Public limb-fitting clinics need a complete right leg for adults amputated above the knee: socket, microprocessor-controlled knee, shin and foot. Wearers walk outdoors all day, go down ramps and stairs, and sit in ordinary chairs. They need a knee that holds back under weight yet swings freely, and a foot that softens heel strike and settles on a slope. Clinics align each leg themselves and swap parts between suppliers, so the couplings must follow the trade's standard sizes. One specification serves all clinics, and parts must be replaceable for years.

The maker is a medium-sized orthopaedic engineering firm. It has CNC turning and milling, grinding, sheet-metal work, thermoforming and assembly, with suppliers for castings, forgings, mouldings, printed parts, springs, heat treatment, coatings and electronics.

| Need | Target or limit |
|---|---|
| Yearly volume | 800 legs |
| Wearer | 100 kg |
| Heel-strike load | 2,000 N |
| Ankle moment at toe-off | 130 Nm |
| Knee bend | at least 105° |
| Knee braking, straight to 80° | 100 Nm |
| Ankle pitch, each way | at least 5° |
| Shin twist, each way | at least 12° |
| Alignment tilt at each coupling | at least 6° |
| Knee centre above floor, in shoe | at most 540 mm |
| Shin, width × depth | at most 100 × 105 mm |
| Mass with socket and shoe | at most 4.0 kg |
| Running time per charge | 36 h |
| Climate | −10 to 60 °C, rain and grit; no bathing |
| Low battery or electrical fault | knee must not give way |
| Strength and fatigue | ISO 10328 and ISO 22675 |
| Couplings | pyramid 16 mm square at the top, 10 mm high, faces at 14°, on a 22 mm radius dome; 30 mm tube; four M6 on a 36 mm square at the socket |
| Shoe | size 43, heel about 13 mm |

## Design

**A knee that only has to hold back**

The brief asks for braking, not for a push. A motor giving 100 Nm at 60°/s would deliver 105 W. A cell small enough for the shin holds about 6.7 Wh, so it would last under four minutes. I therefore let oil do the braking, and let small motors set only the valves.

A rotary vane brake could sit inside the knee drum. With a vane from 10 to 25 mm radius and 40 mm wide, 100 Nm needs about 95 bar. That is modest, but the vane must seal along straight edges and corners, and any leak there is a knee that sinks. A linear damper has only round seals, so I take that.

The damper's upper pin sits 26 mm from the knee axis. The lower pivot is 165 mm below the axis and 3 mm behind it. From straight to 120° the pin distance falls from 181.9 to 139.3 mm, a stroke of 42.6 mm. With a 24 mm bore and a 10 mm rod, the piston area is π/4 × (24² − 10²) = 374 mm². The relief valve opens at 150 bar, so the rod carries 5.6 kN. The lever is 18.9 mm on a straight leg, which gives 106 Nm, and 21.1 mm at 80°, which gives 118 Nm. A longer crank would lower the pressure, but it would lengthen the stroke and push the knee out behind.

The rod passes through both ends. A rod through one end only would displace 78.5 mm² × 42.6 mm = 3.3 cm³ at each bend. With a through rod, the sprung reservoir has only the oil's thermal growth to take up. The cylinder is 7075. At the port grooves its wall thins to 2.3 mm: 15 MPa × 12.7 / 2.3 = 83 MPa.

Flexion and extension each have a channel with a check ball and a rotary spool. An N20 gear motor turns each spool through 120° in 0.2 s at 600°/s. If the full 150 bar stood on a 6 mm spool end it would push with 420 N, so a thrust ball bearing takes it. At a friction coefficient of 0.01 and 2.75 mm radius that costs 0.012 Nm, against 0.03 Nm rated and 0.12 Nm peak. The spool's O-ring drag comes on top and has to be measured. The gears hold a setting without current.

The knee turns on two sealed needle bearings round a hardened 12 mm axle. The rod can load each with 2.8 kN. A hardened 8 mm pin through the frame runs in an arc slot of the head and ends the travel both ways. Rubber bumpers soften full extension.

**Carrying the load past the damper**

The shin frame is one 7075 milling: two ears, two side walls, a front web and a floor. When the damper pushes, the frame is pulled between axle and lower pivots. Beside a wall window 18 × 3.5 mm remains, so this pull alone puts 2,800 / 63 = 44 MPa in each side; bending comes on top. A casting would need a pattern, and all its bores would still need machining. At 800 a year I mill from plate, with corners of at least 6.5 mm radius in the rear pocket, so that a stout cutter reaches them.

Below the floor sits a stainless base with a hollow neck, 26 mm outside and 18 mm inside, which carries strain gauges. Then come a pyramid, the tube clamp and the 30 × 2 mm pylon. The pylon's section modulus is 1,155 mm³, so 130 Nm gives 113 MPa in 6061.

All pyramids and receivers are 17-4 PH stainless, aged to 1,000 MPa yield. Titanium would be lighter; I accept the extra mass here. Each pyramid narrows to 12.1 mm square just above its root. If the neck alone took 130 Nm it would see 445 MPa. The dome shares that moment, but the set screws add their own pull: with them at 15 Nm I expect up to 630 MPa at the root.

**Twist, shock and slope above one foot**

Separate torsion and shock springs would stack up in length. One rubber cell, vulcanised between two aluminium rings, does both jobs. I expect about 0.8 Nm per degree and 450 N/mm. A 20 mm shaft turns and slides in two lined bushes inside it, so the rubber is spared the bending. The shaft is solid where it leaves the upper bush: 130,000 / 785 = 166 MPa. A cross pin ends the twist at 15°, and metal meets metal after 3 mm of squeeze.

For the ankle, a rubber block would always push back to one angle. I use a hydraulic hinge, which stays where the slope puts it. Two 18 mm pistons, 22 mm before and behind the pivot, pass oil to each other through adjustable needles. A resistance of 8 Nm needs only 8,000 / 22 / 254 = 1.4 MPa. At 6° the body lands on sloped cheeks of the spring carrier, and these take the 130 Nm.

The foot springs are steel leaves, 42CrMo4 hardened to 47 HRC. Carbon would be lighter, but laminating lies outside our shop and suppliers. Two toe leaves, each 24 × 6.2 mm, see 130,000 / 308 = 420 MPa or less at the carrier's front edge at toe-off. The heel leaf is 44 × 6 mm at its root and hangs under them. With 2,000 N about 100 mm behind the place where it leaves them, it sees 200,000 / 264 = 760 MPa there, and bends them in turn to 200,000 / 308 = 650 MPa. A root of 5 mm would see 200,000 / 183 = 1,090 MPa, which is high even for this steel, and hard heel strikes could in time crack it. The price of the thicker leaf is a stiffer heel.

**Keeping rain out and wires whole**

The cell and the board share a moulded housing on the front of the frame, closed on a foam gasket. Every lead enters through a silicone seal, and a membrane lets the housing breathe. No lead crosses the knee or enters the pylon. The motor leads keep a loop beside the lower pivot, where the damper swings by about 8°. A Hall element in one ear reads a ring magnet in the head.

The shin covers are PC-ABS mouldings, 2.2 mm thick and drafted for a simple two-part tool. The socket is drape-formed polypropylene on a cast of the wearer's limb. A plate inside and a dish outside grip its floor, and the plate's bosses pass through it, so the screws clamp metal on metal.

Bearings, bushes, dowels, seals, motors, sensors, cell and screws are bought in.

**Building and servicing**

The damper is closed and joined to the head first. The pair enters the frame from behind, then come axle, pivot pins and stop pin. Housing and covers go on last. The ankle is filled with oil before its leaves are bolted on. A clinic can part the leg at three pyramids. Four screws free the rear and front covers, four more the knee pad and collar, and another four then open the housing.

**Check against the brief**

- Knee bend: met, 120°.
- Knee braking: met by calculation, 106 Nm straight and 118 Nm at 80°. The straight leg has only 6% in hand, so each relief valve's opening pressure has to be checked on the bench. Past 80° the braking falls, to 100 Nm at 90° and about 21 Nm at 120°, the price of a linear damper.
- Free swing: not shown yet. The seals drag with about 45 N, at most 45 × 0.026 = 1.2 Nm at the knee. The oil's drag through open valves, above all at −10 °C, has to be worked out and then measured.
- Soft heel strike: I expect the heel leaf to give about 8 mm under 1,230 N; whether that is soft enough, wearers have to try.
- Ankle pitch: met, 6°. Shin twist: met, 15°. Alignment tilt: met, 7°.
- Knee centre: met, 486 mm. Shin: met, about 87 × 93 mm over the covers.
- Couplings: met in size. Their set screws are tightened to the trade's usual 15 Nm. A receiver sees about 530 MPa at 10 Nm, so 15 Nm gives at most 1.5 × 530 = 795 MPa. Stainless 420 yields at about 600 MPa and would allow 10 Nm only, but fitters would use 15 Nm all the same. So pyramids and receivers are 17-4 PH stainless of 1,000 MPa yield, and the set screws coated hardened steel instead of soft stainless. Titanium of 830 MPa, if the buyer pays for it, keeps only 4% in hand, so it has to be proved at 15 Nm first, and its ankle shaft needs a hard coating. Shoe: met, with 12.5 mm between heel and ball of the foot.
- Mass: missed. I estimate about 4.8 kg with socket and shoe. Steel leaves, the milled frame and stainless couplings are the reasons. Would the buyer pay for carbon leaves from a new supplier and titanium couplings, which would still leave about 4.1 kg, or accept 4.8 kg? To reach 4.0 kg, the milled frame and knee head would have to lose the last 0.1 kg between them as well.
- Running time: 6.66 Wh / 0.165 W = 40 h with a new cell, before the current that holds the sprung flexion valve open in swing; 36 h leaves 0.02 W for that. To be tested in the cold and on an aged cell.
- Climate: to be tested. The reservoirs are sized for oil from −10 °C to at least 75 °C.
- Low battery or fault: partly missed. On low voltage or after a watchdog reset the processor sets stance resistance. If the supply is cut suddenly, the valve stays where it is, which could be open; no spring shuts it. The flexion spool needs a spring that returns it to stance resistance, and gears which that spring can turn back, to be proved by cutting the supply in mid-swing on the bench. Its room beside the spool, its torque, whether the motor still opens the valve against it, and the holding current in swing, which costs running time, have to be worked out.
- 100 kg wearer, 2,000 N, 130 Nm and the ISO tests: to be tested. The first to prove are the heel leaf, the set screws at 15 Nm, the pyramid roots and the edges of the receivers' screw holes, where I expect up to 795 MPa against 1,000 in 17-4 PH or 830 in titanium.
- Volume: 800 a year suits machined metal and simple moulds.
- Parts for years: not secured yet. Bearings, seals and screws are trade sizes, but the ring magnet, Hall sensor, gear motors and charging socket each need a second source or an agreed stock before release. The cell ages in store, so it needs a second source.

The model that follows doesn't have the flexion spool's return spring and its gears yet, and release waits for them, for the buyer's answer on mass, for the secured supply of parts and for the open tests.

design.py (build123d, millimetres) builds the pieces and their assembly, and ends with product, the parts list, where each made piece names the folder of its shop programs. Its other words: bodies: what moves as one, the first standing still; joins: how the copies of a body hold; joints: a tree, each at 0 in the pose drawn; holds_by: the pair that keeps a setting, or hand, or load; stops: copies that meet at the end of a range; loops: pins that close a linkage; followers: pushed along until they touch; springs: their two ends; cables: drawn only; order: each copy with the way it comes from, and how far; show: about six seconds of the product at work; stands: false if it is held, hung or bolted down; flexes: a piece that bends as the hinge; carries: the load of its use; yearly: how many are made in a year; spec: the ratings, loads, sizes and flows of such a product; turn: leaves its place by turning; drives: what moves each axis. Part 1 of 5:

FILE: design.py
"""Modular right above-knee leg: socket, microprocessor knee, pylon, torsion unit, hydraulic ankle, leaf-spring foot."""
import functools
import math
from bisect import bisect
from itertools import accumulate

from build123d import *


UP, DOWN, BACK, FRONT, RIGHT, LEFT = (0, 0, 1), (0, 0, -1), (0, 1, 0), (0, -1, 0), (1, 0, 0), (-1, 0, 0)
SIDES = (-1, 1)  # the outer side of the leg, then the inner side
BASE, TOP = (Align.CENTER, Align.CENTER, Align.MIN), (Align.CENTER, Align.CENTER, Align.MAX)
PITCH = {2: 0.4, 2.5: 0.45, 3: 0.5, 4: 0.7, 5: 0.8, 6: 1, 8: 1.25}  # ISO metric coarse
CLEAR = {1.6: 1.8, 2.5: 2.9, 3: 3.4, 4: 4.5, 5: 5.5, 6: 6.6}  # ISO 273 medium
FINE = 1  # pitch of the M8 and M10 fine threads
LEAD = 0.4  # chamfer at the mouth of a seat
TIGHT, M6 = 0.03, 0.01  # a press seat is reamed so much under size, and an m6 dowel is so much over


def polar(radius, angle):
    return radius * math.cos(math.radians(angle)), radius * math.sin(math.radians(angle))


# ---- Axes
KNEE_Z, ANKLE_Z = 486, 70
SEATED, FLEXION = 90, 120
TOE_OUT = 16
ANKLE_SWING, TWIST, SHOCK = 6, 15, 3  # the angles each way, and how far the rubber cell is squeezed
CRANK, CRANK_ANGLE = 26, 38  # damper pin from the knee axis, and above the rear horizontal on a straight leg
PIVOT_Y, PIVOT_Z = 3, -165  # lower damper pivot from the knee axis

# ---- Standard prosthetic pyramid and its receiver; z runs from the pyramid's root to its tip
PYRAMID_TOP, PYRAMID_H, PYRAMID_ANGLE, POST_D = 16, 10, 14, 21
ROOT_R, ROOT_CORNER = 2, 0.4  # each face runs in a radius into a shoulder that is square to it; the height at which the two would meet
DOME_R, DOME_D, DOME_RIM = 22, 34, 2
RECEIVER_D, RECEIVER_MOUTH_D, RECEIVER_SEAT_D, RECEIVER_BORE, RECEIVER_DEPTH = 37, 36.5, 33, 24.5, 11.5
RELIEF_D, RELIEF_RADIUS, RELIEF_TOP = 10, 9.5, 10.5  # room for the pyramid's corners at 7 degrees of tilt
SET_SCREW_D, SET_SCREW_L, SET_SCREW_Z = 8, 14, 6  # the tip meets the pyramid's face at this height


def dome_z(d):
    """Height of the dome at a diameter."""
    return math.sqrt(DOME_R**2 - d**2 / 4) - math.sqrt(DOME_R**2 - POST_D**2 / 4)


def pyramid_half(z):
    return PYRAMID_TOP / 2 - (PYRAMID_H - z) * math.tan(math.radians(PYRAMID_ANGLE))


DOME_FOOT, MOUTH_Z = dome_z(DOME_D) - DOME_RIM, dome_z(RECEIVER_SEAT_D)

# ---- Knee head; drawn for a straight leg, origin on the knee axis
DRUM_R, HEAD_W, HEAD_TOP, HEAD_NOSE, NOSE_R = 29, 54.8, 27, 20, 3
HEAD_LINES, LINE_W, LINE_DEPTH = (-23, -17.5, 0, 17.5, 23), 1, 0.6
MARK_D, MARK_L = 3, 10  # notch across the outer lines that faces forward when seated
DAMPER_PIN, DAMPER_PIN_D, DAMPER_PIN_L = polar(CRANK, CRANK_ANGLE), 10, 40
EYE_SLOT_W, EYE_SLOT_FLOOR, ROD_WAY_FLOOR, ROD_WAY_TOP = 13.2, 10.3, 6.5, -19  # the rim is cut back from the rod
SADDLE_W, SADDLE_DEPTH, SADDLE_T, SADDLE_R = 54.4, 35, 5, 5  # the pyramid's flange on the head
SADDLE_PILOT_D, SADDLE_PILOT_H, SADDLE_HOLLOW_D, SADDLE_HOLLOW = 18, 3, 14, 10
SADDLE_SCREW, SADDLE_SCREW_L, SADDLE_THREAD, SADDLE_SCREWS = 5, 16, 12.5, [(s * 21, t * 10) for s in SIDES for t in SIDES]
AXLE_D, BEARING_OD, BEARING_L, BEARING_SEAL_T, NEEDLE_D, NEEDLES = 12, 18, 16, 2, 2, 17  # HK1216-2RS
MAGNET_OD, MAGNET_ID, MAGNET_T, MAGNET_FLAT, MAGNET_PLAY, MAGNET_SEAT = 25, 18.5, 2.5, 11.5, 0.1, 2.8
MAGNET_ANGLE = FLEXION / 2  # of the flat and its pole: at half flexion both poles lie level, and the Hall sensor under the axis stands midway between them
STOP_RADIUS, STOP_ANGLE, STOP_D, STOP_L, TRACK_W = 21, 235, 8, 70, 9  # a pin through both ears runs in an arc slot of the head
BUMPER_T, BUMPER_L, BUMPER_POCKET, OVERTRAVEL = 4.5, 14, 16, 3  # the bumpers take about 45 Nm in 3 degrees; then the pin meets the slot's end
BUMPER_OFFSET = BUMPER_T + (STOP_D - TRACK_W) / 2  # its centre from the pin's
BUMPER_ANGLE, TRACK_PLAY = STOP_ANGLE - 2 * math.degrees(math.asin(BUMPER_OFFSET / 2 / STOP_RADIUS)), math.degrees((TRACK_W - STOP_D) / 2 / STOP_RADIUS)
TRACK_START, TRACK_END = STOP_ANGLE - OVERTRAVEL + TRACK_PLAY, STOP_ANGLE + FLEXION - TRACK_PLAY
LIGHTENING, LIGHTENING_D = polar(20, 172), 12
THRUST_D, THRUST_T = 33, 1

# ---- Shin frame
EAR_R, EAR_IN, EAR_OUT = 27, 28.5, 35.5
WALL_IN, WALL_OUT, SEAT_IN = 18.5, 22, 16.05  # lower walls, and the seats of the pivot pins
TAPER_TOP, TAPER_BOTTOM, SEAT_TOP = -46, -120, -152
WEB_FRONT, WEB_BACK, WEB_TOP, WALL_BACK = -18, -15, -30, 16
FLOOR_TOP, FLOOR_BOTTOM, FLOOR_HALF, CORNER_R = -182, -196, 20, 6.5
WALL_WINDOWS, WALL_WINDOW_W, WALL_WINDOW_Y = ((-46, -78), (-102, -148)), 16, -1
LUGS, LUG_T, LUG_R = ((36, -92), (26.5, -184)), 4, 3.5  # the covers' screws pass these
HALL_D, HALL_Z, HALL_GROOVE_W, HALL_GROOVE_DEPTH = 6, -11.5, 3.4, 2.6
LOCK_SCREW, LOCK_SCREW_L, LOCK_THREAD = 4, 6, 9  # set screw on the axle
BASE_SCREW, BASE_SCREW_L, BASE_SQUARE, BASE_THREAD = 5, 14, 31, 9.5
SPIGOT_D, SPIGOT_H = 24, 3
PAD_SCREWS, COLLAR_SCREWS = [(s * 10, -36) for s in SIDES], [(s * 24.5, -46) for s in SIDES]
TAPPING_D, TAPPING_L, TAPPING_CLEAR, TAPPING_PILOT = 2.9, 13, 3.2, 2.45
SMALL_SCREW = 2.5
CAP_D, CAP_T, CAP_EDGE, CAP_FLAT_D, CAP_SCREW, CAP_SCREW_L, AXLE_THREAD = 50, 5, 1.5, 16, 5, 16, 12.5
AXLE_L = 2 * EAR_OUT + 0.16  # the caps seat on the axle, so their screws cannot draw the ears onto the head
PIVOT_THREAD, PIVOT_D, PIVOT_HEAD_D, PIVOT_HEAD_H, PIVOT_THREAD_L, PIVOT_L = 10, 8, 13, 2.5, 5.7, 13.3

# ---- Sensing base, in the pyramid's coordinates
NECK_D, NECK_L, NECK_BORE, NECK_DEPTH, FLANGE_W, FLANGE_T, FLANGE_R = 26, 15, 18, 20, 40, 6, 4.5
FLANGE_Z = DOME_FOOT - NECK_L - FLANGE_T  # the face that meets the frame
GAUGE_W, GAUGE_H, GAUGE_T = 8, 7, 0.4
DRAIN_D, DRAIN_SINK = 4, 0.5  # a cross hole, sunk into the floor of the neck, drains it to both sides; it lies on the axis about which walking bends the neck

# ---- Damper; origin on the lower pivot, z toward the upper pin
BORE, ROD_D = 24, 10
CYLINDER_W, CYLINDER_R, CYLINDER_TOP, CYLINDER_BOTTOM, BORE_FLOOR, ROD_HOLE = 30, 8, 119, -9, 7, 11
DECK_W, DECK_FRONT, DECK_Y, DECK_BOTTOM = 34, 5, 16, 27  # the pad that carries the valve block
GLAND_L, GLAND_TOP, GLAND_FLANGE_D, GLAND_FLANGE_T, GLAND_NOSE_D, GLAND_NOSE_L, GLAND_SEAL_Z = 15, 115.3, 25, 3, 21, 1.5, 5.5
BORE_CONE, PORT_GROOVE_D, PORT_RAMP = 1.4, 25.4, 2  # the seals enter over a 20 degree cone, and pass the ports in ramped grooves
WIPER_D, WIPER_T = 16, 3
CLIP_GROOVE_D, CLIP_GROOVE_W, CLIP_T = 26.2, 1.3, 1.2  # DIN 472 25 x 1.2
CORD, CORD_GROOVE_W, CORD_GROOVE_DEPTH, RUNNING_DEPTH, FACE_DEPTH = 1.5, 2, 1.2, 1.28, 1.15  # ISO 3601 O-rings; those that slide are squeezed less, those in a face more
# From its dry face inward each gland holds a wiper, a back-up ring with a four-lipped X-ring, and a guide band that runs in the oil
X_RING_CORD, X_GROOVE_D, X_GROOVE_W, X_GROOVE_AT, BACKUP_T, ROD_GAP = 2.62, 14.6, 4.4, 7.9, 1.4, 0.07
BAND_D, BAND_W, BAND_AT, SCARF_W = 13.1, 2.5, 12.5, 0.2
GLIDE_GROOVE_D, GLIDE_GROOVE_W, GLIDE_T, GLIDE_RING, GLIDE_CORD, PISTON_GAP = 19.1, 2.2, 1, 19, 1.8, 0.1  # an O-ring presses the glide ring out; it bridges 0.25 at 200 bar
PISTON_L, PISTON_SEAL, ROD_BELOW, ROD_ABOVE, ROD_THREAD, ROD_THREAD_L = 12, 8.3, 82, 63.5, 8, 9
EYE_R, EYE_W, EYE_SHANK, EYE_L, EYE_BUSH_OD, EYE_BUSH_L, EYE_THREAD = 9, 13, 14, 21, 12, 12, 10.6
PIVOT_BUSH_OD, PIVOT_BUSH_L, PIVOT_BUSH_FLANGE = 10, 7.5, 15
SPRING_OD, SPRING_WIRE, SPRING_COILS, SPRING_FREE = 22, 2, 11, 110  # 63 N on a straight leg, against about 45 N of seal drag
SPRING_GUIDE_D, GLAND_STEP, PISTON_STEP = 17.6, 7.8, 5  # the spring is seated on a step at each end
BLOCK_LEFT, BLOCK_RIGHT, BLOCK_BACK, BLOCK_BOTTOM, BLOCK_TOP, BLOCK_BEVEL, BLOCK_R = -30.5, 20, 31, 24, 114, 4, 2
CHANNEL_X, CHANNEL_Y, CHANNEL_D, CHANNEL_TOP, LOWER_PORT, SIDE_PORT_X, PORT_D, PORT_DEPTH = 6.5, 23.5, 5.5, 79, 43, 11.5, 3, 12
BLOCK_SCREW, BLOCK_SCREW_L, BLOCK_THREAD, BLOCK_SINK_D, BLOCK_SINK = 4, 20, 7.6, 7.5, 1.5
BLOCK_SCREWS = [(s * 13.3, z) for s in SIDES for z in (51, 78)]
BLEED_SCREW, BLEED_SCREW_L, BLEED_THREAD, EXPANDER_D, EXPANDER_L = 4, 5, 6.1, 4, 4
PROBE_D, PROBE_L, PROBE_Y, PROBE_Z = 3, 6, 21, 33  # oil thermistor
# one form of hole takes every check plug and needle: depths from its mouth
VALVE_THREAD, VALVE_THREAD_DEPTH, VALVE_BORE, VALVE_SEAL, VALVE_PORT, NOSE_SEAL, VALVE_SEAT = 8, 7, 6, 10.7, 14.5, 18.2, 30
PLUG_HEAD_D, PLUG_HEAD_H, PLUG_THREAD_L, PLUG_L, GALLERY_D, GALLERY_W, PLUG_CROSS_D = 10, 2.5, 5.5, 20.5, 4.6, 3, 2.2
PLUG_STEM_D, PLUG_PIP_D, PLUG_PIP_L = 4.2, 3.2, 3  # the pip guides the spring and ends the ball's lift
SMALL_RING, SMALL_CORD, SMALL_GROOVE_W, SMALL_GROOVE_DEPTH = 4.2, 1, 1.4, 0.8  # O-ring 4.2 x 1
SEAL_LEAD, SEAL_LEAD_ANGLE = 0.3, 30  # a cone, wider by so much a side than the bore, leads each plug's and needle's O-ring in
BALL_D, CHECK_SPRING_OD, CHECK_SPRING_WIRE, CHECK_SPRING_COILS, CHECK_SPRING_FREE = 4.5, 4.2, 0.4, 6, 6.8
UPPER_PORT = BLOCK_TOP - VALVE_PORT
# the relief valve opens at 150 bar: 30 N on a 1.6 seat
SAFETY_SEAT_D, SAFETY_BORE, SAFETY_STEP, SAFETY_DEPTH, SAFETY_SEAL, SAFETY_RING, SAFETY_GALLERY_D = 1.6, 5, 16.4, 32, 18.6, 3.5, 4
SAFETY_SPRING_OD, SAFETY_SPRING_WIRE, SAFETY_SPRING_COILS, SAFETY_SPRING_FREE = 4.6, 0.8, 5, 9.8
SAFETY_MOUTH = LOWER_PORT - VALVE_PORT


def ball_rise(seat):
    """A ball's centre over the edge that it sits on."""
    return math.sqrt(BALL_D**2 - seat**2) / 2


CHECK_SPRING_L = VALVE_SEAT - PLUG_L - ball_rise(PORT_D) - ball_rise(CHECK_SPRING_OD - 2 * CHECK_SPRING_WIRE)
SAFETY_SPRING_L = SAFETY_DEPTH - PLUG_L - ball_rise(SAFETY_SEAT_D) - ball_rise(SAFETY_SPRING_OD - 2 * SAFETY_SPRING_WIRE)
SPOOL_BEARING_D, SPOOL_BEARING_H, SPOOL_BEARING_SINK, RACE_T = 8, 3.5, 0.5, 1  # F3-8M; it takes the oil's thrust on the spool's end
DOG_D, DOG_L, DOG_SCREW_Z, DOG_PEG_D, DOG_PEG_L, DOG_PEG_RADIUS = 10.4, 4, 1.8, 2, 2, 4  # the peg drives the spool, which floats in its bore
SPOOL_L, SPOOL_FOOT_L, SPOOL_SEAL, SPOOL_GROOVE_DEPTH, SPOOL_HOLLOW_D, SPOOL_HOLLOW = 16.5, 3.2, 5.7, 0.85, 3.5, 6.2
SPOOL_SEAT, SPOOL_FILLET, SPOOL_SCREW, SPOOL_SCREW_L = 25, 0.5, 2, 5
DOG_Z = BLOCK_BOTTOM - SPOOL_BEARING_SINK + SPOOL_BEARING_H
SPOOL_Z = DOG_Z + DOG_L
SPOOL_POCKET = SPOOL_Z + SPOOL_FOOT_L + 0.2 - BLOCK_BOTTOM
# The window faces two opposed ports, so the oil does not press the spool sideways; it shuts at 55 degrees.
# A tapered notch trails each end of it: together 0.4 mm2 there, falling evenly to nothing at 115 degrees.
WINDOW_D, NOTCH_W, NOTCH_DEPTH, NOTCH_ANGLES = 2.5, 0.5, 0.4, (-85, -25)
MOTOR_SHAFT_D, MOTOR_FLAT, MOTOR_SHAFT_L, MOTOR_BOSS_D, MOTOR_BOSS_H, MOTOR_APART = 3, 2.5, 10, 4, 0.8, 9
VALVE_TURN, STANCE = 120, 100  # at STANCE the knee yields about 55 degrees a second under 60 Nm
# the dog's set screw swings in a pocket; the controller finds its zero against the pocket's wall
SPOOL_ARM, SPOOL_ARM_ANGLE = MOTOR_FLAT - MOTOR_SHAFT_D / 2 + SPOOL_SCREW_L, 90 - VALVE_TURN / 2
SPOOL_SLOT_W = 2 * (polar(SPOOL_ARM, SPOOL_ARM_ANGLE)[0] + polar(SPOOL_SCREW / 2, SPOOL_ARM_ANGLE)[1])
# the reservoir takes up the oil's growth to 85 C; it is drawn at 20 C, where it holds 1.1 cm3 at 4.4 bar, and keeps half of that at -10 C
TANK_X, TANK_D, TANK_DEPTH, TANK_FEED_Z, TANK_FEED_D = -22.5, 12, 51.5, 57, 3.3
TANK_PISTON_L, TANK_RING, TANK_SPRING_OD, TANK_SPRING_WIRE, TANK_SPRING_COILS, TANK_SPRING_FREE, TANK_SPRING_L = 6, 9, 11.4, 1.3, 13, 58.5, 35.5
TANK_STEM_D, TANK_STEM_L = 8.4, 24.3  # guides the spring, and lands on the cap before the spring is solid
TANK_PULL, TANK_PULL_DEPTH = 3, 8  # thread in the stem: a screw through the cap's vent holds the piston back while the damper is filled
TANK_CAP_T, TANK_CAP_R, TANK_CAP_THREAD, TANK_SCREWS = 1.5, 7.2, 5.5, [(-15, CHANNEL_Y + s * 4.3) for s in SIDES]
PLATE_T, PLATE_W, PLATE_DEPTH, PLATE_SCREW, PLATE_SCREW_L, PLATE_SCREW_X, PLATE_SCREW_Y, PLATE_THREAD = 4, 39, 15, 3, 10, 16, 4.6, 7
HOOD_W, HOOD_L, HOOD_WALL, HOOD_EAR_T, EAR_ROUND, HOOD_SCREW_L, HOOD_LEAD_D = 25.6, 33.6, 1, 2.4, 2.9, 6, 2.8  # cover of the motors
MOTOR_W, MOTOR_H, MOTOR_GEARS, MOTOR_CAN, MOTOR_L = 12, 10, 9, 15, 32  # N20 with encoder
MOTOR_SCREW, MOTOR_SCREW_L, MOTOR_SINK_D, MOTOR_SINK = 1.6, 3, 3.4, 2.4
MOTOR_LEAD = MOTOR_GEARS + MOTOR_CAN + 2.5  # where the lead leaves, behind the face


def damper(knee_angle):
    """Length between the pins, and the lean to the rear."""
    y, z = polar(CRANK, CRANK_ANGLE - knee_angle)
    return math.hypot(y - PIVOT_Y, z - PIVOT_Z), math.degrees(math.atan2(y - PIVOT_Y, z - PIVOT_Z))


DAMPER_L, DAMPER_LEAN = damper(SEATED)
PISTON_Z = DAMPER_L - EYE_L - ROD_ABOVE - PISTON_L  # its underside
SPRING_Z = BORE_FLOOR + GLAND_L - GLAND_STEP
SPRING_L = PISTON_Z + PISTON_STEP - SPRING_Z

# ---- Cell and board in a sealed housing on the front of the web
CELL_T, CELL_W, CELL_L, CELL_BOARD, CELL_Z = 10, 34, 51.5, 4.5, -69.5  # pouch cell 103450
FOAM_FREE, FOAM_T, FOAM_W, FOAM_L = 3, 2.2, 35, 52  # the housing squeezes each pad by a quarter; the rear one lifts the cell over the rim
# A rim on the web, level with the front of the floor, carries the gasket: its inner-side half, from the bottom up. Two wings widen the web for it
RIM, RIM_W, RIM_Y = [(13, -193, 6), (WALL_OUT, -184, 6), (WALL_OUT, -150, 6), (31, -141.5, 6), (31, -118.5, 6), (WALL_OUT, -110, 6), (20.5, -40.3, 6)], 2.4, -FLOOR_HALF
WING_HALF, WING_ROOT, WING_TIP = 31.5, (-161, -110), (-153.5, -117)
GASKET_FREE, GASKET_T = 1.5, 1  # closed-cell foam; the housing's feet land on the web, and so set its squeeze
HOUSING_WALL, HOUSING_ROOF, HOUSING_GAP, HOUSING_DRAFT, HOUSING_EAR_T, HOUSING_FOOT_D = 2, 1.5, 0.4, 1, 2, 5.4
HOUSING_Y, CELL_ROOF = RIM_Y - GASKET_T, WEB_FRONT - CELL_T - 2 * FOAM_T
HOUSING_SCREWS = [(s * x, z) for x, z in ((24.2, -63), (25.2, -153.5)) for s in SIDES]
THIN_LEAD, THICK_LEAD = (1.6, 3), (2.4, 4)  # a lead, and the hole for its seal
ENTRY_X, ENTRY_TOP, ENTRY_PITCH, GAUGE_ENTRY_X, GAUGE_ENTRY_Y = 26, -123, 7, 2.6, -24.2
BREATHER, BREATHER_T = (-ENTRY_X, ENTRY_TOP - ENTRY_PITCH), 0.3  # its membrane passes air and the beeper's sound, and keeps out water
BOARD_W, BOARD_L, BOARD_T, BOARD_R, BOARD_Z, SPACER_H = 38, 80, 1.6, 3, -142, 3
BOARD_HOLES, BOARD_HOLE_D = [(s * 14, y) for s in SIDES for y in (36, -30)], 2.7
BOARD_PLUGS = {"cell": (0, 34), "hall": (-19, 24), "charge": (19, 24), "flexion": (-19, 6), "extension": (19, 6), "gauges": (0, -40)}
CELL_SOCKET, CELL_PLUG_H = (10, 5, 6.6), 8.4  # JST PH, top entry
PORT_Z, PORT_FLOOR, PORT_WELL_D, PORT_NECK_D, PORT_FLANGE_D, PORT_L = -194, 30.5, 13, 8, 10.2, 6.5  # charging socket

# ---- Shin covers. Rows: depth below the knee axis, half width, rear, front
SHIN = [(27.5, 42.5, 33, 37.5), (52, 43.5, 42, 41), (82, 43.5, 51, 41), (120, 41.5, 53, 39), (152, 38.5, 47, 36), (186, 34, 38.5, 32), (220, 29, 29, 27)]
SHIN_FULLNESS, SHOULDER_R, HEM_R, COVER_WALL, SEAM = (2.8, 3.6), 6, 4, 2.2, 0.3
COVER_DRAFT, SHOULDER_DRAFT, HEM_DRAFT, EDGE_DRAFT = 3, 2.5, 1, 0.7
ARCH_TOP, ARCH_HALF, ARCH_END, TRIM_HALF = -51, 38.5, -73, 46  # seam between collar and front cover
CREASE_TOP, CREASE_R, CREASE_W, CREASE_DEPTH = -44.5, 85, 0.8, 0.3  # a fine line runs across the collar, over the seam
FORK_ROOM, FORK_ROOM_SEAM, FORK_ROOM_FRONT, HEM_HOLE = EAR_OUT + 0.5, EAR_OUT + 1.8, -22.5, 42
CALF_HALF, CALF_BOTTOM, CALF_R = 32, -104, 16  # opening behind the damper
PAD = [(-3, 42.5, 33, 33), (14, 42.5, 33, 35.5), (28, 43, 33, 38.5), (45, 44, 33, 41)]
PAD_OUTLINE, PAD_WALL = [(16, -0.5, 3), (17, -16.5, 14), (28.5, -26, 1.5), (22, -41.5, 2)], 3  # its inner-side half
BOSS_D, INSERT_D, INSERT_L, WELL_D, WELL_FLOOR, RIB_T = 6.6, 3.5, 4, 5.2, 3, 1.4
COVER_SCREW_L = 12

# ---- Pylon: 30 mm prosthetic tube
TUBE_D, TUBE_WALL = 30, 2
CLAMP_ROOT_Z = KNEE_Z + FLOOR_BOTTOM + FLANGE_Z  # root of the pyramid under the knee
CLAMP_WAIST_D, CLAMP_BAND_D, CLAMP_BAND, CLAMP_L, CLAMP_STOP = 33.6, 35, (27, 46), 54, 15
PINCH_Z, PINCH_Y, PINCH_W, PINCH_H, PINCH_BACK, PINCH_SCREW, PINCH_SCREW_L = 36, 21.5, 24, 12, 26.5, 5, 20
SLIT_W, SLIT_SAW_D, SLIT_Y = 2, 50, 38
ANKLE_ROOT_Z = 167  # root of the pyramid over the torsion cell
PLUG_NECK, PLUG_SHOULDER, PLUG_SPIGOT_L, PLUG_BORE, PLUG_MOUTH, PLUG_FILLET = 13, 18, 27, 21, 24, 1
TUBE_L = CLAMP_ROOT_Z - CLAMP_STOP - ANKLE_ROOT_Z - PLUG_SHOULDER

# ---- Socket, from the knee axis along the thigh
SOCKET_FLOOR, SOCKET_END_R, SOCKET_FLARE, SOCKET_CONE = 77, 39, 20, 28  # its end is a round cone, which clears the damper at full flexion and 7 degrees of tilt
SOCKET_WALL, SOCKET_EDGE, BRIM, BRIM_R = 4, 10, 304, 0.4


def socket_radius(rise):
    return SOCKET_END_R + rise * math.tan(math.radians(SOCKET_FLARE))


# Rows: distance, half width, front, rear, fullness. The brim flares, and widens at the rear to a seat for the ischium
SOCKET = [*[(SOCKET_FLOOR + rise, *[socket_radius(rise)] * 3, 2) for rise in (-SOCKET_CONE, 0, SOCKET_CONE / 2, SOCKET_CONE)], (140, 60, 59, 59, 2), (190, 69, 66, 66, 2), (240, 75, 71, 71, 2.1),
          (265, 78, 73.5, 74, 2.2), (280, 80.5, 76, 78, 2.2), (295, 85, 80.5, 87, 2.2), (310, 92, 87.5, 102, 2.2), (325, 101, 96.5, 121, 2.2)]
SOCKET_FLAT = SOCKET_END_R - SOCKET_EDGE * math.tan(math.radians(45 - SOCKET_FLARE / 2))  # radius of the floor
FOUR_HOLE, FOUR_HOLE_SCREW, FOUR_HOLE_SCREW_L = 36, 6, 14  # standard four-hole face
ADAPTER_W, ADAPTER_CORNER, ADAPTER_T, ADAPTER_NECK_D, ADAPTER_BLEND = 47, 5.5, 4, 28, 2.5
DISH_T, DISH_BORE, DISH_LIP, DISH_RIM, DISH_PLAY = 3, 36, 55, 1, 0.5  # the lip cups the socket's edge through so many degrees
SOCKET_PLATE_T, SOCKET_BOSS_D, SOCKET_BOSS_H, SOCKET_THREAD = 7, 12, SOCKET_WALL + 0.1, 8.5  # the bosses pass the floor and its bed of sealant
DISH_Z = SOCKET_FLOOR + SOCKET_WALL - SOCKET_BOSS_H
PLATE_POCKET_D, PLATE_POCKET, PLATE_POCKET_R, PLATE_LAND_D = 54, 4.5, 4.5, 17  # lightens the plate between its bosses
KNEE_ROOT = HEAD_TOP + SADDLE_T - DOME_FOOT  # root of the pyramid on the head
ADAPTER_L = DISH_Z - DISH_T - KNEE_ROOT
# The air valve sits on the inner side, just over the plate, in a flat that a dummy on the form raises. A nut outside draws its flange and O-ring onto the flat's inner face
VENT_RISE, VENT_PROUD, VENT_FLAT_D, VENT_EDGE = 27, 2.5, 30, 2
VENT_D, VENT_PITCH, VENT_L, VENT_HOLE, VENT_FLANGE_D, VENT_FLANGE_T, VENT_RING, VENT_NUT_T = 20, 1.5, 10, 20.5, 27, 2.4, 21, 5

# ---- Torsion unit and ankle; origin on the ankle pivot
BALL_CELL_D, CELL_BOTTOM, CELL_TOP = 51, 46, 79
RING_D, RING_H, TRIM_D = 43, 6.5, 41
CELL_BORE, SKIRT_D, SKIRT_H, SKIRT_R = 32, 38, 5, 1  # the rubber is vulcanised round a skirt of each end ring
HUB_W, HUB_R, HUB_PLAY, COLLAR_TOP, COLLAR_PLAY = 28, 7, 0.03, 45, 0.06  # the pyramid's square hub drives the upper ring, and the keeper pin holds the lower one on its collar
SHAFT_D, SHAFT_END, SHAFT_FILLET, SHAFT_HOLLOW_D, SHAFT_HOLLOW = 20, 35.5, 2, 12, 34
STEM_D, STEM_BUSH_OD, STEM_BUSH_L, STEM_SEAT, STEM_WELL_D, STEM_WELL = 30, 23, 15, 43.9, 20.5, 32.2
STEM_BLEND, BLEND_ROOM = 10, 3  # the stem is bent at every step, and runs into its collar in a long radius that the lower ring clears
COLLAR_D, KEEPER_D, KEEPER_L, KEEPER_Z, KEEPER_PLAY, KEEPER_SLOT_R = 34, 6, 40, 40.5, 0.1, 2.7
KEEPER_SEAT_D = KEEPER_D - 0.02
KEEPER_SLOT_W = SHAFT_D * math.sin(math.radians(TWIST) + math.asin(KEEPER_D / SHAFT_D))
ANKLE_W, ANKLE_L, ANKLE_R, ANKLE_BOTTOM, ANKLE_TOP = 40, 70, 8, 10, 36
KNUCKLE_W, KNUCKLE_R, ANKLE_PIN_D, ANKLE_BUSH_OD, ANKLE_BUSH_L, ANKLE_BUSH_FLANGE = 19, 10, 10, 12, 10, 18
RAM_D, RAM_L, RAM_Y, RAM_ROOF, RAM_SEAL, RAM_CUP_D, RAM_CUP, RAM_CUP_R, ROLLER_D = 18, 16, 22, 22.7, 12.5, 12, 9, 1, 8
ANKLE_CHANNEL_Z, ANKLE_PORT_D = 28, 4
SCOOP_L, SCOOP_Z, SCOOP_DEPTH = 18, (14, 33), 7  # lightening pocket on the outer side
# A sprung reservoir between the cylinders holds the oil at 3.2 bar. It is drawn at 20 C with 0.43 cm3 in it, keeps 0.32 at -10 C and is full at 75 C
ANKLE_TANK_Z, ANKLE_TANK_DEPTH, ANKLE_FEED_Z, ANKLE_STEM_L = 19.3, 23, 25.9, 11.5
ANKLE_SPRING_WIRE, ANKLE_SPRING_COILS, ANKLE_SPRING_FREE, ANKLE_SPRING_L = 1.2, 5, 24, 13.2
NEEDLE_STEM_D, NEEDLE_TAPER, NEEDLE_CONE, NEEDLE_THREAD_END = 4, 6, (VALVE_SEAT - 2, VALVE_SEAT + 3), 6.5
NEEDLE_OPEN = 0.25  # a quarter turn: 8 Nm at 60 degrees a second and 20 C
NEEDLE_SINK, CATCH_X, CATCH_Z = 1.5, 9.5, 22  # shut, the needle lies so deep; a washer over its mouth ends its way out
CATCH_D, CATCH_T, CATCH_SCREW, CATCH_SCREW_L, CATCH_THREAD = 9, 0.8, 3, 6, 6
CARRIER_FRONT, CARRIER_HALF, CARRIER_CREST, CARRIER_BOTTOM, CARRIER_HEEL, CARRIER_FLOOR, CARRIER_GAP = -35, 31, 9.3, -20, -14, -10.6, 21.1
LEAF_SCREW, LEAF_SCREW_L, LEAF_THREAD, LEAF_X, LEAF_SCREW_Y = 6, 14, 10.2, 14.5, (-8, 6)

# ---- Foot
# Under 1230 N the heel gives 8 mm at about 490 MPa, and the toes 10 mm at 650 MPa, with 570 at the heel bolt's hole; under 2240 N both stay below 1350 MPa
LEAF_ROOT = ANKLE_Z + CARRIER_BOTTOM
TOE_W, TOE_T, HEEL_W, HEEL_T, LEAF_BACK, TIP_R = 24, 6.2, 44, 6, 13, 0.7
TOE_BOSS_T = 7.6  # each toe leaf swells to this round the heel bolt
HEEL_BED, BALL_BED, HEEL_SOLE, BALL_SOLE, SHELL_RIM, SHELL_WALL = 28, 15, 24.5, 12, 92, 2.5
HEEL_ROOT = LEAF_ROOT - TOE_T
TOE_BOSS = HEEL_ROOT + TOE_BOSS_T
TOE_TIP, HEEL_TIP, HEEL_FRONT, HEEL_BOLT_Y, HEEL_BOLT_L = -178, 47, -83, -75, 25  # the heel leaf hangs under the toe leaves at the midfoot
TOE_LEAF = [(LEAF_BACK, LEAF_ROOT), (-56, LEAF_ROOT, 60), (-68, TOE_BOSS, 30), (-88.5, TOE_BOSS, 22), (-136, BALL_BED + 2.8, 45), (TOE_TIP, BALL_BED + 1.5, TIP_R),
            (TOE_TIP, BALL_BED, TIP_R), (-135.5, BALL_BED, 48), (-91.3, HEEL_ROOT, 18), (LEAF_BACK, HEEL_ROOT)]
HEEL_LEAF = [(HEEL_FRONT, HEEL_ROOT), (-51, HEEL_ROOT, 40), (-10, HEEL_BED + 4.45, 80), (HEEL_TIP, HEEL_BED + 2.35, TIP_R), (HEEL_TIP, HEEL_BED, TIP_R), (-10, HEEL_BED, 85),
             (-52, HEEL_ROOT - HEEL_T, 35), (HEEL_FRONT, HEEL_ROOT - HEEL_T)]
HEEL_CORNER, TOE_CORNER = 14, 8
GRIP_WALL, HEEL_GRIP, TOE_GRIP = 3, 36, -168  # pockets in the shell that hold the ends of the springs
# Rows: distance ahead of the pylon, outer side, inner side, bottom, top, fullness above and below, height of the widest line
FOOT = [(-62, -33, 33, 17, 160, (4, 3.2), 70), (-10, -34, 34, 17, 160, (4, 3.2), 70), (25, -34, 34, 16, 138, (3.5, 3.6), 56), (55, -35, 34, 13, 98, (2.6, 4), 42),
        (85, -37, 35, 9, 76, (2.3, 4), 32), (125, -39, 38, 7, 58, (2.3, 4), 24), (158, -37, 37, 7, 47, (2.4, 4), 22), (205, -33, 33, 7, 41, (2.4, 4), 21)]
FOOT_HEEL_R, FOOT_TOE_R = 30, 30
# Rows: height, half width, half length
GAITER, GAITER_FULLNESS, GAITER_EDGE = [(92, 35, 58), (102, 35, 55), (115, 31, 45)], 2.8, 7
GAITER_LIP, GAITER_LIP_H, GAITER_WALL, GAITER_MOUTH = (30, 53), 5, 2.5, (23, 27)
SHELL_MOUTH = [half - 0.4 for half in GAITER_LIP]  # stretched over the lip
SHOE = [(-66, -36, 36, 13, 164, (4, 3.2), 68), (-10, -37, 37, 13, 164, (4, 3.2), 68), (25, -37, 37, 12, 143, (3.5, 3.6), 54), (55, -38, 37, 9, 103, (2.6, 4), 40),
        (85, -40, 38, 5, 80, (2.3, 4), 30), (125, -42, 41, 3, 62, (2.4, 4), 22), (160, -41, 40, 3, 51, (2.6, 4), 20), (214, -37, 36, 3, 44, (2.6, 4), 20)]
SHOE_TOPLINE = [(80, 90), (20, 81, 80), (-84, 59, 6), (-74, 100), (-74, 170), (80, 170)]
SHOE_PLAN = [(-31, 68, 29), (31, 68, 29), (31, -45, 150), (45, -130, 120), (39, -216, 39), (-37, -216, 43), (-47, -130, 120), (-32, -45, 150)]
SHOE_SIDE = [(75, 0), (4, 0), (4, 15), (-30, 13, 100), (-105, 0, 120), (-160, 0, 200), (-232, 6), (-232, 15), (-160, 12, 200), (-105, 12, 120), (-20, 26, 100), (75, 26)]
SHOE_STRAP = (-96, -124)
SHOE_APRON, SHOE_SEAM_W = [(31, -120), (30, -160, 60), (17, -199, 16)], 2.5  # its inner-side half
WEAVE_CELL, WEAVE_PITCH, WEAVE_ROWS = (5.5, 8), (8, 10.5), (6, 7, 6, 5, 4, 3)


# ======== Sketches and features that many pieces share
def outline(points):
    """A face through corners (x, y), or (x, y, radius) if rounded; a number between two corners bows that side to this radius."""
    corners, bows = [], {}
    for p in points:
        if isinstance(p, tuple):
            corners.append(p)
        else:
            bows[len(corners) - 1] = p
    ends = []
    for before, here, after in zip(corners[-1:] + corners, corners, corners[1:] + corners[:1]):
        at = Vector(*here[:2])
        if len(here) == 2:
            ends.append((at, None, at))
            continue
        a, b = (Vector(*before[:2]) - at).normalized(), (Vector(*after[:2]) - at).normalized()
        half = math.acos(a.dot(b)) / 2
        run = here[2] / math.tan(half)
        ends.append((at + a * run, at + (a + b).normalized() * (here[2] / math.sin(half) - here[2]), at + b * run))
    edges = []
    for k, (enter, crown, leave) in enumerate(ends):
        if crown is not None:
            edges.append(Edge.make_three_point_arc(enter, crown, leave))
        side = ends[(k + 1) % len(ends)][0] - leave
        if k in bows:
            rise = math.copysign(abs(bows[k]) - math.sqrt(bows[k] ** 2 - side.length**2 / 4), bows[k])
            edges.append(Edge.make_three_point_arc(leave, leave + side / 2 + Vector(side.Y, -side.X).normalized() * rise, leave + side))
        elif side.length > 1e-6:
            edges.append(Edge.make_line(leave, leave + side))
    face = Face(Wire(edges))
    return face if face.normal_at().Z > 0 else -face


def both_sides(half):
    """The corners of a symmetric outline from those of its +x half."""
    return [*half, *[(-p[0], *p[1:]) for p in half[::-1]]]


def wrapped(circles):
    """The face that a band stretched anticlockwise round circles (x, y, radius) encloses."""
    turns = [math.atan2(b[1] - a[1], b[0] - a[0]) - math.acos((a[2] - b[2]) / math.dist(a[:2], b[:2])) for a, b in zip(circles, circles[1:] + circles[:1])]
    rim = lambda c, t: (c[0] + c[2] * math.cos(t), c[1] + c[2] * math.sin(t))
    edges = []
    for k, circle in enumerate(circles):
        enter, leave = turns[k - 1], turns[k]
        edges += [Edge.make_three_point_arc(rim(circle, enter), rim(circle, enter + (leave - enter) % math.tau / 2), rim(circle, leave)),
                  Edge.make_line(rim(circle, leave), rim(circles[(k + 1) % len(circles)], leave))]
    return Face(Wire(edges))


def square(side):
    return [(a * side / 2, b * side / 2) for a, b in ((-1, -1), (1, -1), (1, 1), (-1, 1))]


def turn(profile, mode=Mode.ADD):
    """Revolves a profile of (radius, z) about z."""
    revolve(Plane.XZ * outline(profile), Axis.Z, mode=mode)


def groove(d, depth, z, width, way=1):
    """The corners of a groove in a profile that runs up (way 1) or down along z; a negative depth lies in a bore."""
    return [(d / 2, z - way * width / 2), (d / 2 - depth, z - way * width / 2), (d / 2 - depth, z + way * width / 2), (d / 2, z + way * width / 2)]


def hole(places, along, d, depth, lead=0):
    with Locations(*[Plane(at, z_dir=along) for at in places]):
        Cylinder(d / 2, depth, align=BASE, mode=Mode.SUBTRACT)
        if lead:
            Cone(d / 2 + lead, d / 2, lead, align=BASE, mode=Mode.SUBTRACT)


def pilot(d, depth, pitch=None):
    """Diameter and depth of the drill for a blind thread."""
    pitch = pitch or PITCH[d]
    return round(d - pitch, 2), round(depth + 1.6 * pitch, 1)


def tapped(places, along, d, depth, pitch=None):
    hole(places, along, d, depth)
    hole(places, along, *pilot(d, depth, pitch))


def countersunk(places, along, d, depth):
    """For an ISO 10642 screw."""
    hole(places, along, CLEAR[d], depth, lead=1.12 * d - CLEAR[d] / 2)


def key_socket(z, flats, depth, along=DOWN):
    """Hexagon socket in an end face, with room for the chips of the broach."""
    hole([(0, 0, z)], along, flats, depth + 1)
    extrude(Plane.XY.offset(z) * outline([polar(flats / math.sqrt(3), 60 * k) for k in range(6)]), depth, dir=along, mode=Mode.SUBTRACT)


def seal_lead_depth(d, depth, bore):
    return depth + ((d - bore) / 2 - SEAL_LEAD) * math.tan(math.radians(31))


def seal_lead(places, along, d, depth, bore):
    """What a 118 degree drill leaves at the floor of its hole, and the cone that leads a seal from there into the smaller bore beyond."""
    mouth, start = bore / 2 + SEAL_LEAD, seal_lead_depth(d, depth, bore)
    with Locations(*[Plane(Vector(at) + Vector(along) * depth, z_dir=along) for at in places]):
        Cone(d / 2, mouth, start - depth, align=BASE, mode=Mode.SUBTRACT)
    with Locations(*[Plane(Vector(at) + Vector(along) * start, z_dir=along) for at in places]):
        Cone(mouth, bore / 2, SEAL_LEAD / math.tan(math.radians(SEAL_LEAD_ANGLE)), align=BASE, mode=Mode.SUBTRACT)


def valve_hole(places, along, depth=VALVE_SEAT):
    tapped(places, along, VALVE_THREAD, VALVE_THREAD_DEPTH, FINE)
    hole(places, along, VALVE_BORE, depth)
    seal_lead(places, along, *pilot(VALVE_THREAD, VALVE_THREAD_DEPTH, FINE), VALVE_BORE)


def bleed_hole(places, along, depth):
    tapped(places, along, BLEED_SCREW, BLEED_THREAD)
    hole(places, along, PORT_D, depth)


def pyramid_profile():
    """From the dome's foot up to the axis."""
    return [(DOME_D / 2, DOME_FOOT), (DOME_D / 2, dome_z(DOME_D)), DOME_R, (POST_D / 2, 0), (POST_D / 2, PYRAMID_H), (0, PYRAMID_H)]


def pyramid_faces():
    neck = pyramid_half(ROOT_CORNER)
    shoulder = ROOT_CORNER - (POST_D - neck) * math.tan(math.radians(PYRAMID_ANGLE))
    wedge = Plane.XZ * outline([(neck, ROOT_CORNER, ROOT_R), (POST_D, shoulder), (POST_D, PYRAMID_H), (pyramid_half(PYRAMID_H), PYRAMID_H)])
    for k in range(4):
        extrude(wedge.rotate(Axis.Z, 90 * k), POST_D, both=True, mode=Mode.SUBTRACT)


def receiver_profile():
    """From the bore's floor, over the seat, up the outside."""
    return [(RECEIVER_BORE / 2, RECEIVER_DEPTH), (RECEIVER_BORE / 2, dome_z(RECEIVER_BORE)), -DOME_R, (RECEIVER_SEAT_D / 2, MOUTH_Z), (RECEIVER_MOUTH_D / 2, MOUTH_Z),
            (RECEIVER_D / 2, SET_SCREW_Z + 1)]


def set_screw_planes():
    """The outer end of each set screw; z points away from the pyramid."""
    out = Vector(math.cos(math.radians(PYRAMID_ANGLE)), 0, -math.sin(math.radians(PYRAMID_ANGLE)))
    end = Vector(pyramid_half(SET_SCREW_Z), 0, SET_SCREW_Z) + out * SET_SCREW_L
    return [Plane(end.rotate(Axis.Z, 90 * k), z_dir=out.rotate(Axis.Z, 90 * k)) for k in range(4)]


RELIEFS = [(*polar(RELIEF_RADIUS, 45 + 90 * k), MOUTH_Z) for k in range(4)]


def receiver_holes():
    hole(RELIEFS, UP, RELIEF_D, RELIEF_TOP - MOUTH_Z)
    for plane in set_screw_planes():
        hole([plane.origin + plane.z_dir * 2], -plane.z_dir, SET_SCREW_D, SET_SCREW_L - 1)


# ======== Sculpted bodies
def rib_line(x, y0, y1, z0, z1, n, mid, slope, side):
    """The outline across X at x: y0 to y1 wide at height mid, z0 to z1 high. n: 2 an ellipse, 3 full, 6 nearly square; (above, below) if they differ. Both halves lean in from mid by slope, the draft."""
    y, half, edges = (y0 + y1) / 2, (y1 - y0) / 2, []
    for high, power in zip((z1 - mid, z0 - mid), n if isinstance(n, tuple) else (n, n)):
        if abs(high) < 1e-6:
            edges.append(Edge.make_line((x, y1, mid), (x, y0, mid)))
            continue
        lean = min(slope * abs(high), 0.6 * half)
        turns = [k * math.pi / 400 for k in range(401)]
        rise = [abs(math.sin(t)) ** (2 / power) if 0 < k < 400 else 0 for k, t in enumerate(turns)]
        fine = [Vector(x, y + (half - lean * r) * math.copysign(abs(math.cos(t)) ** (2 / power), math.cos(t)), mid + high * r) for t, r in zip(turns, rise)]
        run = [0, *accumulate((b - a).length for a, b in zip(fine, fine[1:]))]
        spots = [(bisect(run, s := run[-1] * k / 12) - 1, s) for k in range(1, 12)]
        points = [fine[0], *(fine[i] + (fine[i + 1] - fine[i]) * ((s - run[i]) / (run[i + 1] - run[i])) for i, s in spots), fine[-1]]
        ways = [Vector(0, -lean, way * high).normalized() * (run[-1] / 12) for way in (1, -1)]
        edges.append(Edge.make_spline(points, ways, parameters=list(range(13)), scale=False))
    return Wire([edges[side < 0], Edge.make_line((x, y0, mid), (x, y1, mid))] if side else edges)


def rounded(s, depth, how):
    """Rows that close the end s over depth: a "dome", a barrel about "y" or "z" (which narrows at its tip, for draft), or "flat" with an edge of that radius."""
    x, y0, y1, z0, z1, n, mid = s
    y, out = (y0 + y1) / 2, []
    for f in (0.12, 0.2, 0.3, 0.4, 0.5, 0.6, 0.7, 0.8, 0.87, 0.93, 0.97, 0.99, 1):
        fy, fz = {"dome": (f, f), "y": (1, f), "z": (f, 1 - (1 - f) ** 4 * 1.3), "flat": (1, 1)}[how]
        edge = abs(depth) * (1 - f) * (how == "flat")
        out.append((x + depth * (1 - math.sqrt(1 - f * f)), y + (y0 - y) * fy + edge, y + (y1 - y) * fy - edge, mid + (z0 - mid) * fz + edge, mid + (z1 - mid) * fz - edge, n, mid))
    return out


def even(rows):
    """Rows at even steps, on curves that pass through the given ones and never overshoot them: a loft through uneven sections bulges."""
    flat = [(*r[:5], *(r[5] if isinstance(r[5], tuple) else (r[5], r[5])), r[6]) for r in rows]
    steps = [math.hypot(b[0] - a[0], max(abs(v - u) for u, v in zip(a[1:5], b[1:5]))) for a, b in zip(flat, flat[1:])]
    rates = [[(v - u) / h for u, v in zip(a, b)] for a, b, h in zip(flat, flat[1:], steps)]
    slopes = [rates[0], *([2 * p * q / (p + q) if p * q > 0 else 0 for p, q in zip(a, b)] for a, b in zip(rates, rates[1:])), rates[-1]]
    out, count = [], min(max(round(sum(steps) / 15), 20), 40)
    for i in range(count):
        s, k = i * sum(steps) / (count - 1), 0
        while k < len(steps) - 1 and s > steps[k]:
            s, k = s - steps[k], k + 1
        t, h = s / steps[k], steps[k]
        r = [(1 + 2 * t) * (1 - t) ** 2 * a + t * (1 - t) ** 2 * h * p + t * t * (3 - 2 * t) * b + t * t * (t - 1) * h * q for a, b, p, q in zip(flat[k], flat[k + 1], slopes[k], slopes[k + 1])]
        out.append((*r[:5], (r[5], r[6]), r[7]))
    return out


def laid(rows, wall, start, end, past):
    rows = [(*r[:5], r[5] if len(r) > 5 else 2.5, r[6] if len(r) > 6 else (r[3] + r[4]) / 2) for r in rows]
    if wall:
        slope = lambda k, i: (rows[min(k + 1, len(rows) - 1)][i] - rows[max(k - 1, 0)][i]) / (rows[min(k + 1, len(rows) - 1)][0] - rows[max(k - 1, 0)][0])
        rows = [(r[0], *(r[i] + wall * math.hypot(1, slope(k, i)) * (1 if i % 2 else -1) for i in range(1, 5)), *r[5:]) for k, r in enumerate(rows)]
    for way, how in ((1, start), (-1, end)):
        first, rest = (rows[0], rows[1:]) if way > 0 else (rows[-1], rows[-2::-1])
        first = (first[0] + way * (wall if how else -past * bool(wall)), *first[1:])
        rows = ((rounded(first, way * max(how[0] - wall, 1), how[1]) if how else [first]) + rest)[::way]
    return even(rows)


def sculpt(rows, wall=0.0, start=None, end=None, side=0, past=1.0, draft=1.5, at=Plane.XY):
    """A smooth solid along X through rows (x, y0, y1, z0, z1, n, mid); n and mid may be left off; mid = z0 (a flat bottom) is for solid bodies with square or dome ends only.
    start, end: (depth, "dome", "y", "z" or "flat") closes that end inside the first or last x, round or with an edge radius, and the next row lies further in than depth; None cuts it square and leaves it open.
    With wall: the room inside, which runs past an open end. side: 1 or -1 gives only what lies above or below mid; a room then reaches 1 past it, so that a half shell is the one less the other. at: where X, Y and Z lie."""
    rows = [(*r[:6], r[6] - side * bool(wall)) for r in laid(rows, wall, start, end, past)]
    near = [(rows[max(k - 1, 0)], rows[min(k + 1, len(rows) - 1)]) for k in range(len(rows))]
    steep = [min(math.hypot(1, max(abs(b[1] - a[1]), abs(b[2] - a[2])) / (b[0] - a[0])), 4) for a, b in near]
    return Solid.make_loft([at * rib_line(*r, math.tan(math.radians(draft)) * s, side) for r, s in zip(rows, steep)])


SHIN_PLANE = Plane((0, 0, 0), x_dir=DOWN, z_dir=FRONT)
FOOT_PLANE = Plane((0, 0, 0), x_dir=FRONT, z_dir=UP)
RISING_PLANE = Plane((0, 0, 0), x_dir=UP, z_dir=BACK)
COVER_REACH = 60  # beyond every cover, from the seam


@functools.cache
def shin_skin(side, wall=0.0):
    """The front (1) or rear (-1) half of the shin, or the room inside that wall."""
    rows = [(depth, -half, half, -rear, front, SHIN_FULLNESS, side * SEAM / 2) for depth, half, rear, front in SHIN]
    skin = sculpt(rows, wall, (SHOULDER_R, "flat"), (HEM_R, "flat"), side, draft=COVER_DRAFT, at=SHIN_PLANE)
    hem = Plane((0, 0, wall + 0.2 - SHIN[-1][0]), z_dir=(0, side * math.tan(math.radians(HEM_DRAFT)), 1))
    shoulder = Plane((0, 0, -wall - 0.2 - SHIN[0][0]), z_dir=(0, side * math.tan(math.radians(SHOULDER_DRAFT)), -1))
    return skin.split(hem).split(shoulder)

@functools.cache
def pad_skin(wall=0.0, past=1.0):
    return sculpt([(depth, -half, half, -rear, front, SHIN_FULLNESS, 0) for depth, half, rear, front in PAD], wall, side=1, past=past, draft=COVER_DRAFT, at=SHIN_PLANE)


def trim(points, way):
    """Keeps what lies within an outline seen from the front; the cut edges have draft toward the front (-1) or the rear (1)."""
    extrude(Plane.XZ * outline(points), COVER_REACH, dir=(0, way, 0), taper=EDGE_DRAFT, mode=Mode.INTERSECT)


def boss(places, start, way, d, reach=COVER_REACH):
    """Drafted posts that rise from y = start, as a list of solids."""
    grown = d / 2 + reach * math.tan(math.radians(EDGE_DRAFT))
    return [Solid.make_cone(d / 2, grown, reach, Plane((x, start, z), z_dir=(0, way, 0))) for x, z in places]


def cored(places, start, d, depth):
    """Drafted holes that run forward from y = start."""
    with Locations(*[Plane((x, start, z), z_dir=FRONT) for x, z in places]):
        Cone(d / 2, d / 2 - depth * math.tan(math.radians(EDGE_DRAFT)), depth, align=BASE, mode=Mode.SUBTRACT)


def tie_ribs(start, way):
    """Each cover boss is tied to the side wall."""
    return [Solid.extrude_taper(Plane((s * (x + 9), start, z), x_dir=RIGHT, z_dir=(0, way, 0)) * outline(both_sides([(6.2, -RIB_T / 2), (6.2, RIB_T / 2)])),
                                (0, way * COVER_REACH, 0), -EDGE_DRAFT) for x, z in LUGS for s in SIDES]


LUG_HOLES = [(s * x, z) for x, z in LUGS for s in SIDES]
ARCH_R = (ARCH_HALF**2 + (ARCH_TOP - ARCH_END) ** 2) / (2 * (ARCH_TOP - ARCH_END))
SHIN_TOP, SHIN_BOTTOM = -SHIN[0][0], -SHIN[-1][0]


def fork_room():
    """Where the frame's ears and the head pass the collar's shoulder."""
    with BuildPart() as room:
        with BuildSketch(Plane.XY.offset(SHIN_TOP - SHOULDER_R - 2)):
            Polygon(*both_sides([(FORK_ROOM, FORK_ROOM_FRONT), (FORK_ROOM_SEAM, 2)]), align=None)
        extrude(amount=COVER_REACH, dir=UP)
    return room.part


def crease():
    """It is as deep as the skin is set back along the pull, and so fades out toward the sides."""
    reach = COVER_REACH / 2
    wide = CREASE_W / 2 + reach * math.tan(math.radians(EDGE_DRAFT))
    flanks = [(WEB_FRONT, -CREASE_W / 2), (WEB_FRONT, CREASE_W / 2), (WEB_FRONT - reach, wide), (WEB_FRONT - reach, -wide)]
    with BuildPart() as line:
        revolve(Plane.YZ * outline([(y, CREASE_TOP + z) for y, z in flanks]), Axis((0, 0, CREASE_TOP - CREASE_R), BACK))
        split(bisect_by=Plane.XY.offset(ARCH_END))
        add(Pos(0, CREASE_DEPTH, 0) * shin_skin(1), mode=Mode.SUBTRACT)
    return line.part


def make_knee_pad():
    with BuildPart() as pad:
        add(pad_skin())
        add(pad_skin(PAD_WALL).cut(*boss(PAD_SCREWS, WEB_FRONT, -1, BOSS_D)), mode=Mode.SUBTRACT)
        trim(both_sides(PAD_OUTLINE), -1)
        cored(PAD_SCREWS, WEB_FRONT, TAPPING_PILOT, 18.5)
    return pad.part


def make_collar():
    notch = [(x + SEAM, z - SEAM, r) for x, z, r in PAD_OUTLINE[3:]]
    shoulder = (PAD_OUTLINE[2][0] + SEAM + 0.9, PAD_OUTLINE[2][1] + 2)
    with BuildPart() as collar:
        add(shin_skin(1))
        add(shin_skin(1, COVER_WALL).cut(*boss(COLLAR_SCREWS, WEB_FRONT, -1, BOSS_D)), mode=Mode.SUBTRACT)
        trim([(-ARCH_HALF, ARCH_END), -ARCH_R, (ARCH_HALF, ARCH_END), *both_sides([(TRIM_HALF, ARCH_END - 1), (TRIM_HALF, shoulder[1]), shoulder, *notch])], -1)
        add(fork_room(), mode=Mode.SUBTRACT)
        add(crease(), mode=Mode.SUBTRACT)
        cored(COLLAR_SCREWS, WEB_FRONT, TAPPING_PILOT, 16.5)
    return collar.part


def make_front_cover():
    with BuildPart() as cover:
        add(shin_skin(1))
        add(shin_skin(1, COVER_WALL).cut(*boss(LUG_HOLES, -LUG_T / 2, -1, BOSS_D), *tie_ribs(-LUG_T / 2 - 1, -1)), mode=Mode.SUBTRACT)
        sides = both_sides([(TRIM_HALF, SHIN_BOTTOM - 5), (TRIM_HALF, ARCH_END - 1 - SEAM), (ARCH_HALF - SEAM / 2, ARCH_END - SEAM)])
        trim([*sides[:3], ARCH_R - SEAM, *sides[3:]], -1)
        hole([(0, 0, SHIN_BOTTOM - 1)], UP, HEM_HOLE, COVER_WALL + 2)
        hole([(x, -LUG_T / 2, z) for x, z in LUG_HOLES], FRONT, INSERT_D, INSERT_L + 1.5)
        for (x, z), depth in zip(LUGS, (17, 16)):  # the bosses are cored on toward the wall
            cored([(s * x, z) for s in SIDES], -LUG_T / 2, INSERT_D - 0.2, depth)
    return cover.part


def rear_wells(grown=0.0):
    """The screws' wells and the charging socket's, which open to the outside."""
    return [*boss(LUG_HOLES, LUG_T / 2 + WELL_FLOOR - grown, 1, WELL_D + 2 * grown), *boss([(0, PORT_Z)], PORT_FLOOR - grown, 1, PORT_WELL_D + 2 * grown, 20)]


def make_rear_cover():
    edge = SHIN_TOP - COVER_WALL - 1.5
    with BuildPart() as cover:
        add(shin_skin(-1))
        add(shin_skin(-1, COVER_WALL).cut(*boss(LUG_HOLES, LUG_T / 2, 1, WELL_D + 3), *tie_ribs(LUG_T / 2 + 1, 1),
                                          *boss([(0, PORT_Z)], PORT_FLOOR - 2, 1, PORT_WELL_D + 4, 20)), mode=Mode.SUBTRACT)
        trim(both_sides([(TRIM_HALF, SHIN_BOTTOM - 5), (TRIM_HALF, SHIN_TOP + 3), (FORK_ROOM_SEAM, SHIN_TOP + 3), (FORK_ROOM_SEAM, edge), (CALF_HALF, edge - 12, 10),
                         (CALF_HALF, CALF_BOTTOM, CALF_R)]), 1)
        hole([(0, 0, SHIN_BOTTOM - 1)], UP, HEM_HOLE, COVER_WALL + 2)
        add(rear_wells(), mode=Mode.SUBTRACT)
        hole([(x, LUG_T / 2, z) for x, z in LUG_HOLES], BACK, CLEAR[SMALL_SCREW], WELL_FLOOR)
        hole([(0, PORT_FLOOR, PORT_Z)], FRONT, PORT_NECK_D + 0.2, 2)
    return cover.part


VENT = Plane((socket_radius(VENT_RISE), 0, SOCKET_FLOOR + VENT_RISE), x_dir=BACK, z_dir=Vector(RIGHT).rotate(Axis.Y, SOCKET_FLARE)).offset(VENT_PROUD - SOCKET_WALL)  # the valve's seat


def valve_dummy(grown):
    """A flat-topped cone of 45 degrees on the form, or the wall that is grown over it."""
    flat, depth = VENT_FLAT_D / 2 + grown * math.tan(math.pi / 8), VENT_FLAT_D / 3
    with BuildPart() as dummy:
        turn([(0, -depth), (flat + grown + depth, -depth), (flat, grown, VENT_EDGE + grown), (0, grown)])
    return VENT.location * dummy.part


def socket_skin(wall=0.0):
    skin = sculpt([(s, -half, half, -front, rear, n, 0) for s, half, front, rear, n in SOCKET], wall, past=0, draft=0, at=RISING_PLANE)
    skin = skin.split(Plane.XY.offset(SOCKET_FLOOR + wall)).solid()
    return skin.fillet(SOCKET_EDGE - wall, skin.faces().sort_by(Axis.Z)[0].edges()) + valve_dummy(SOCKET_WALL - wall)


def make_socket():  # the fitter shapes it to the wearer, rounds the brim, and sands the floor down to the plate's bosses
    with BuildPart() as socket:
        add(socket_skin())
        add(socket_skin(SOCKET_WALL), mode=Mode.SUBTRACT)
        split(bisect_by=Plane.XY.offset(BRIM), keep=Keep.BOTTOM)
        fillet(socket.faces().sort_by(Axis.Z)[-1].outer_wire().edges(), BRIM_R)
        hole([VENT.origin], VENT.z_dir, VENT_HOLE, SOCKET_WALL)
        hole([(x, y, SOCKET_FLOOR) for x, y in square(FOUR_HOLE)], UP, SOCKET_BOSS_D + 0.5, SOCKET_WALL + 1)
    return socket.part


def bed(heel, ball, top, arch=(-28, -112)):
    """All that lies over a flat under the heel and a flat under the ball, up to a height."""
    return Solid.extrude(Plane.YZ.offset(-70) * outline([(90, heel), (arch[0], heel, 80), (arch[1], ball, 80), (-240, ball), (-240, top), (90, top)]), (140, 0, 0))


def oval(z, half_width, half_length):
    return Face(RISING_PLANE * rib_line(z, -half_width, half_width, -half_length, half_length, GAITER_FULLNESS, 0, 0, 0))


@functools.cache
def foot_skin(wall=0.0):
    return sculpt(FOOT, wall, (FOOT_HEEL_R, "z"), (FOOT_TOE_R, "dome"), draft=0, at=FOOT_PLANE)


def foot_outside():
    return (foot_skin() & bed(HEEL_SOLE, BALL_SOLE, SHELL_RIM)).solid()


def leaf_grip(start, tip, floor, half, corner):
    """A pocket that stands on the shell's bed and closes round the end of a leaf."""
    end, top, _ = tip
    way = math.copysign(1, end)

    def block(first, grown, radius):
        plan = outline(both_sides([(half + grown, first), (half + grown, end + way * grown, radius)]))
        return Solid.extrude(Plane.XY.offset(floor - 1) * plan, (0, 0, top - floor + 1.4 + grown))

    return block(start, GRIP_WALL, min(corner + GRIP_WALL, 12)) - block(start - 10 * way, 0.1, corner)
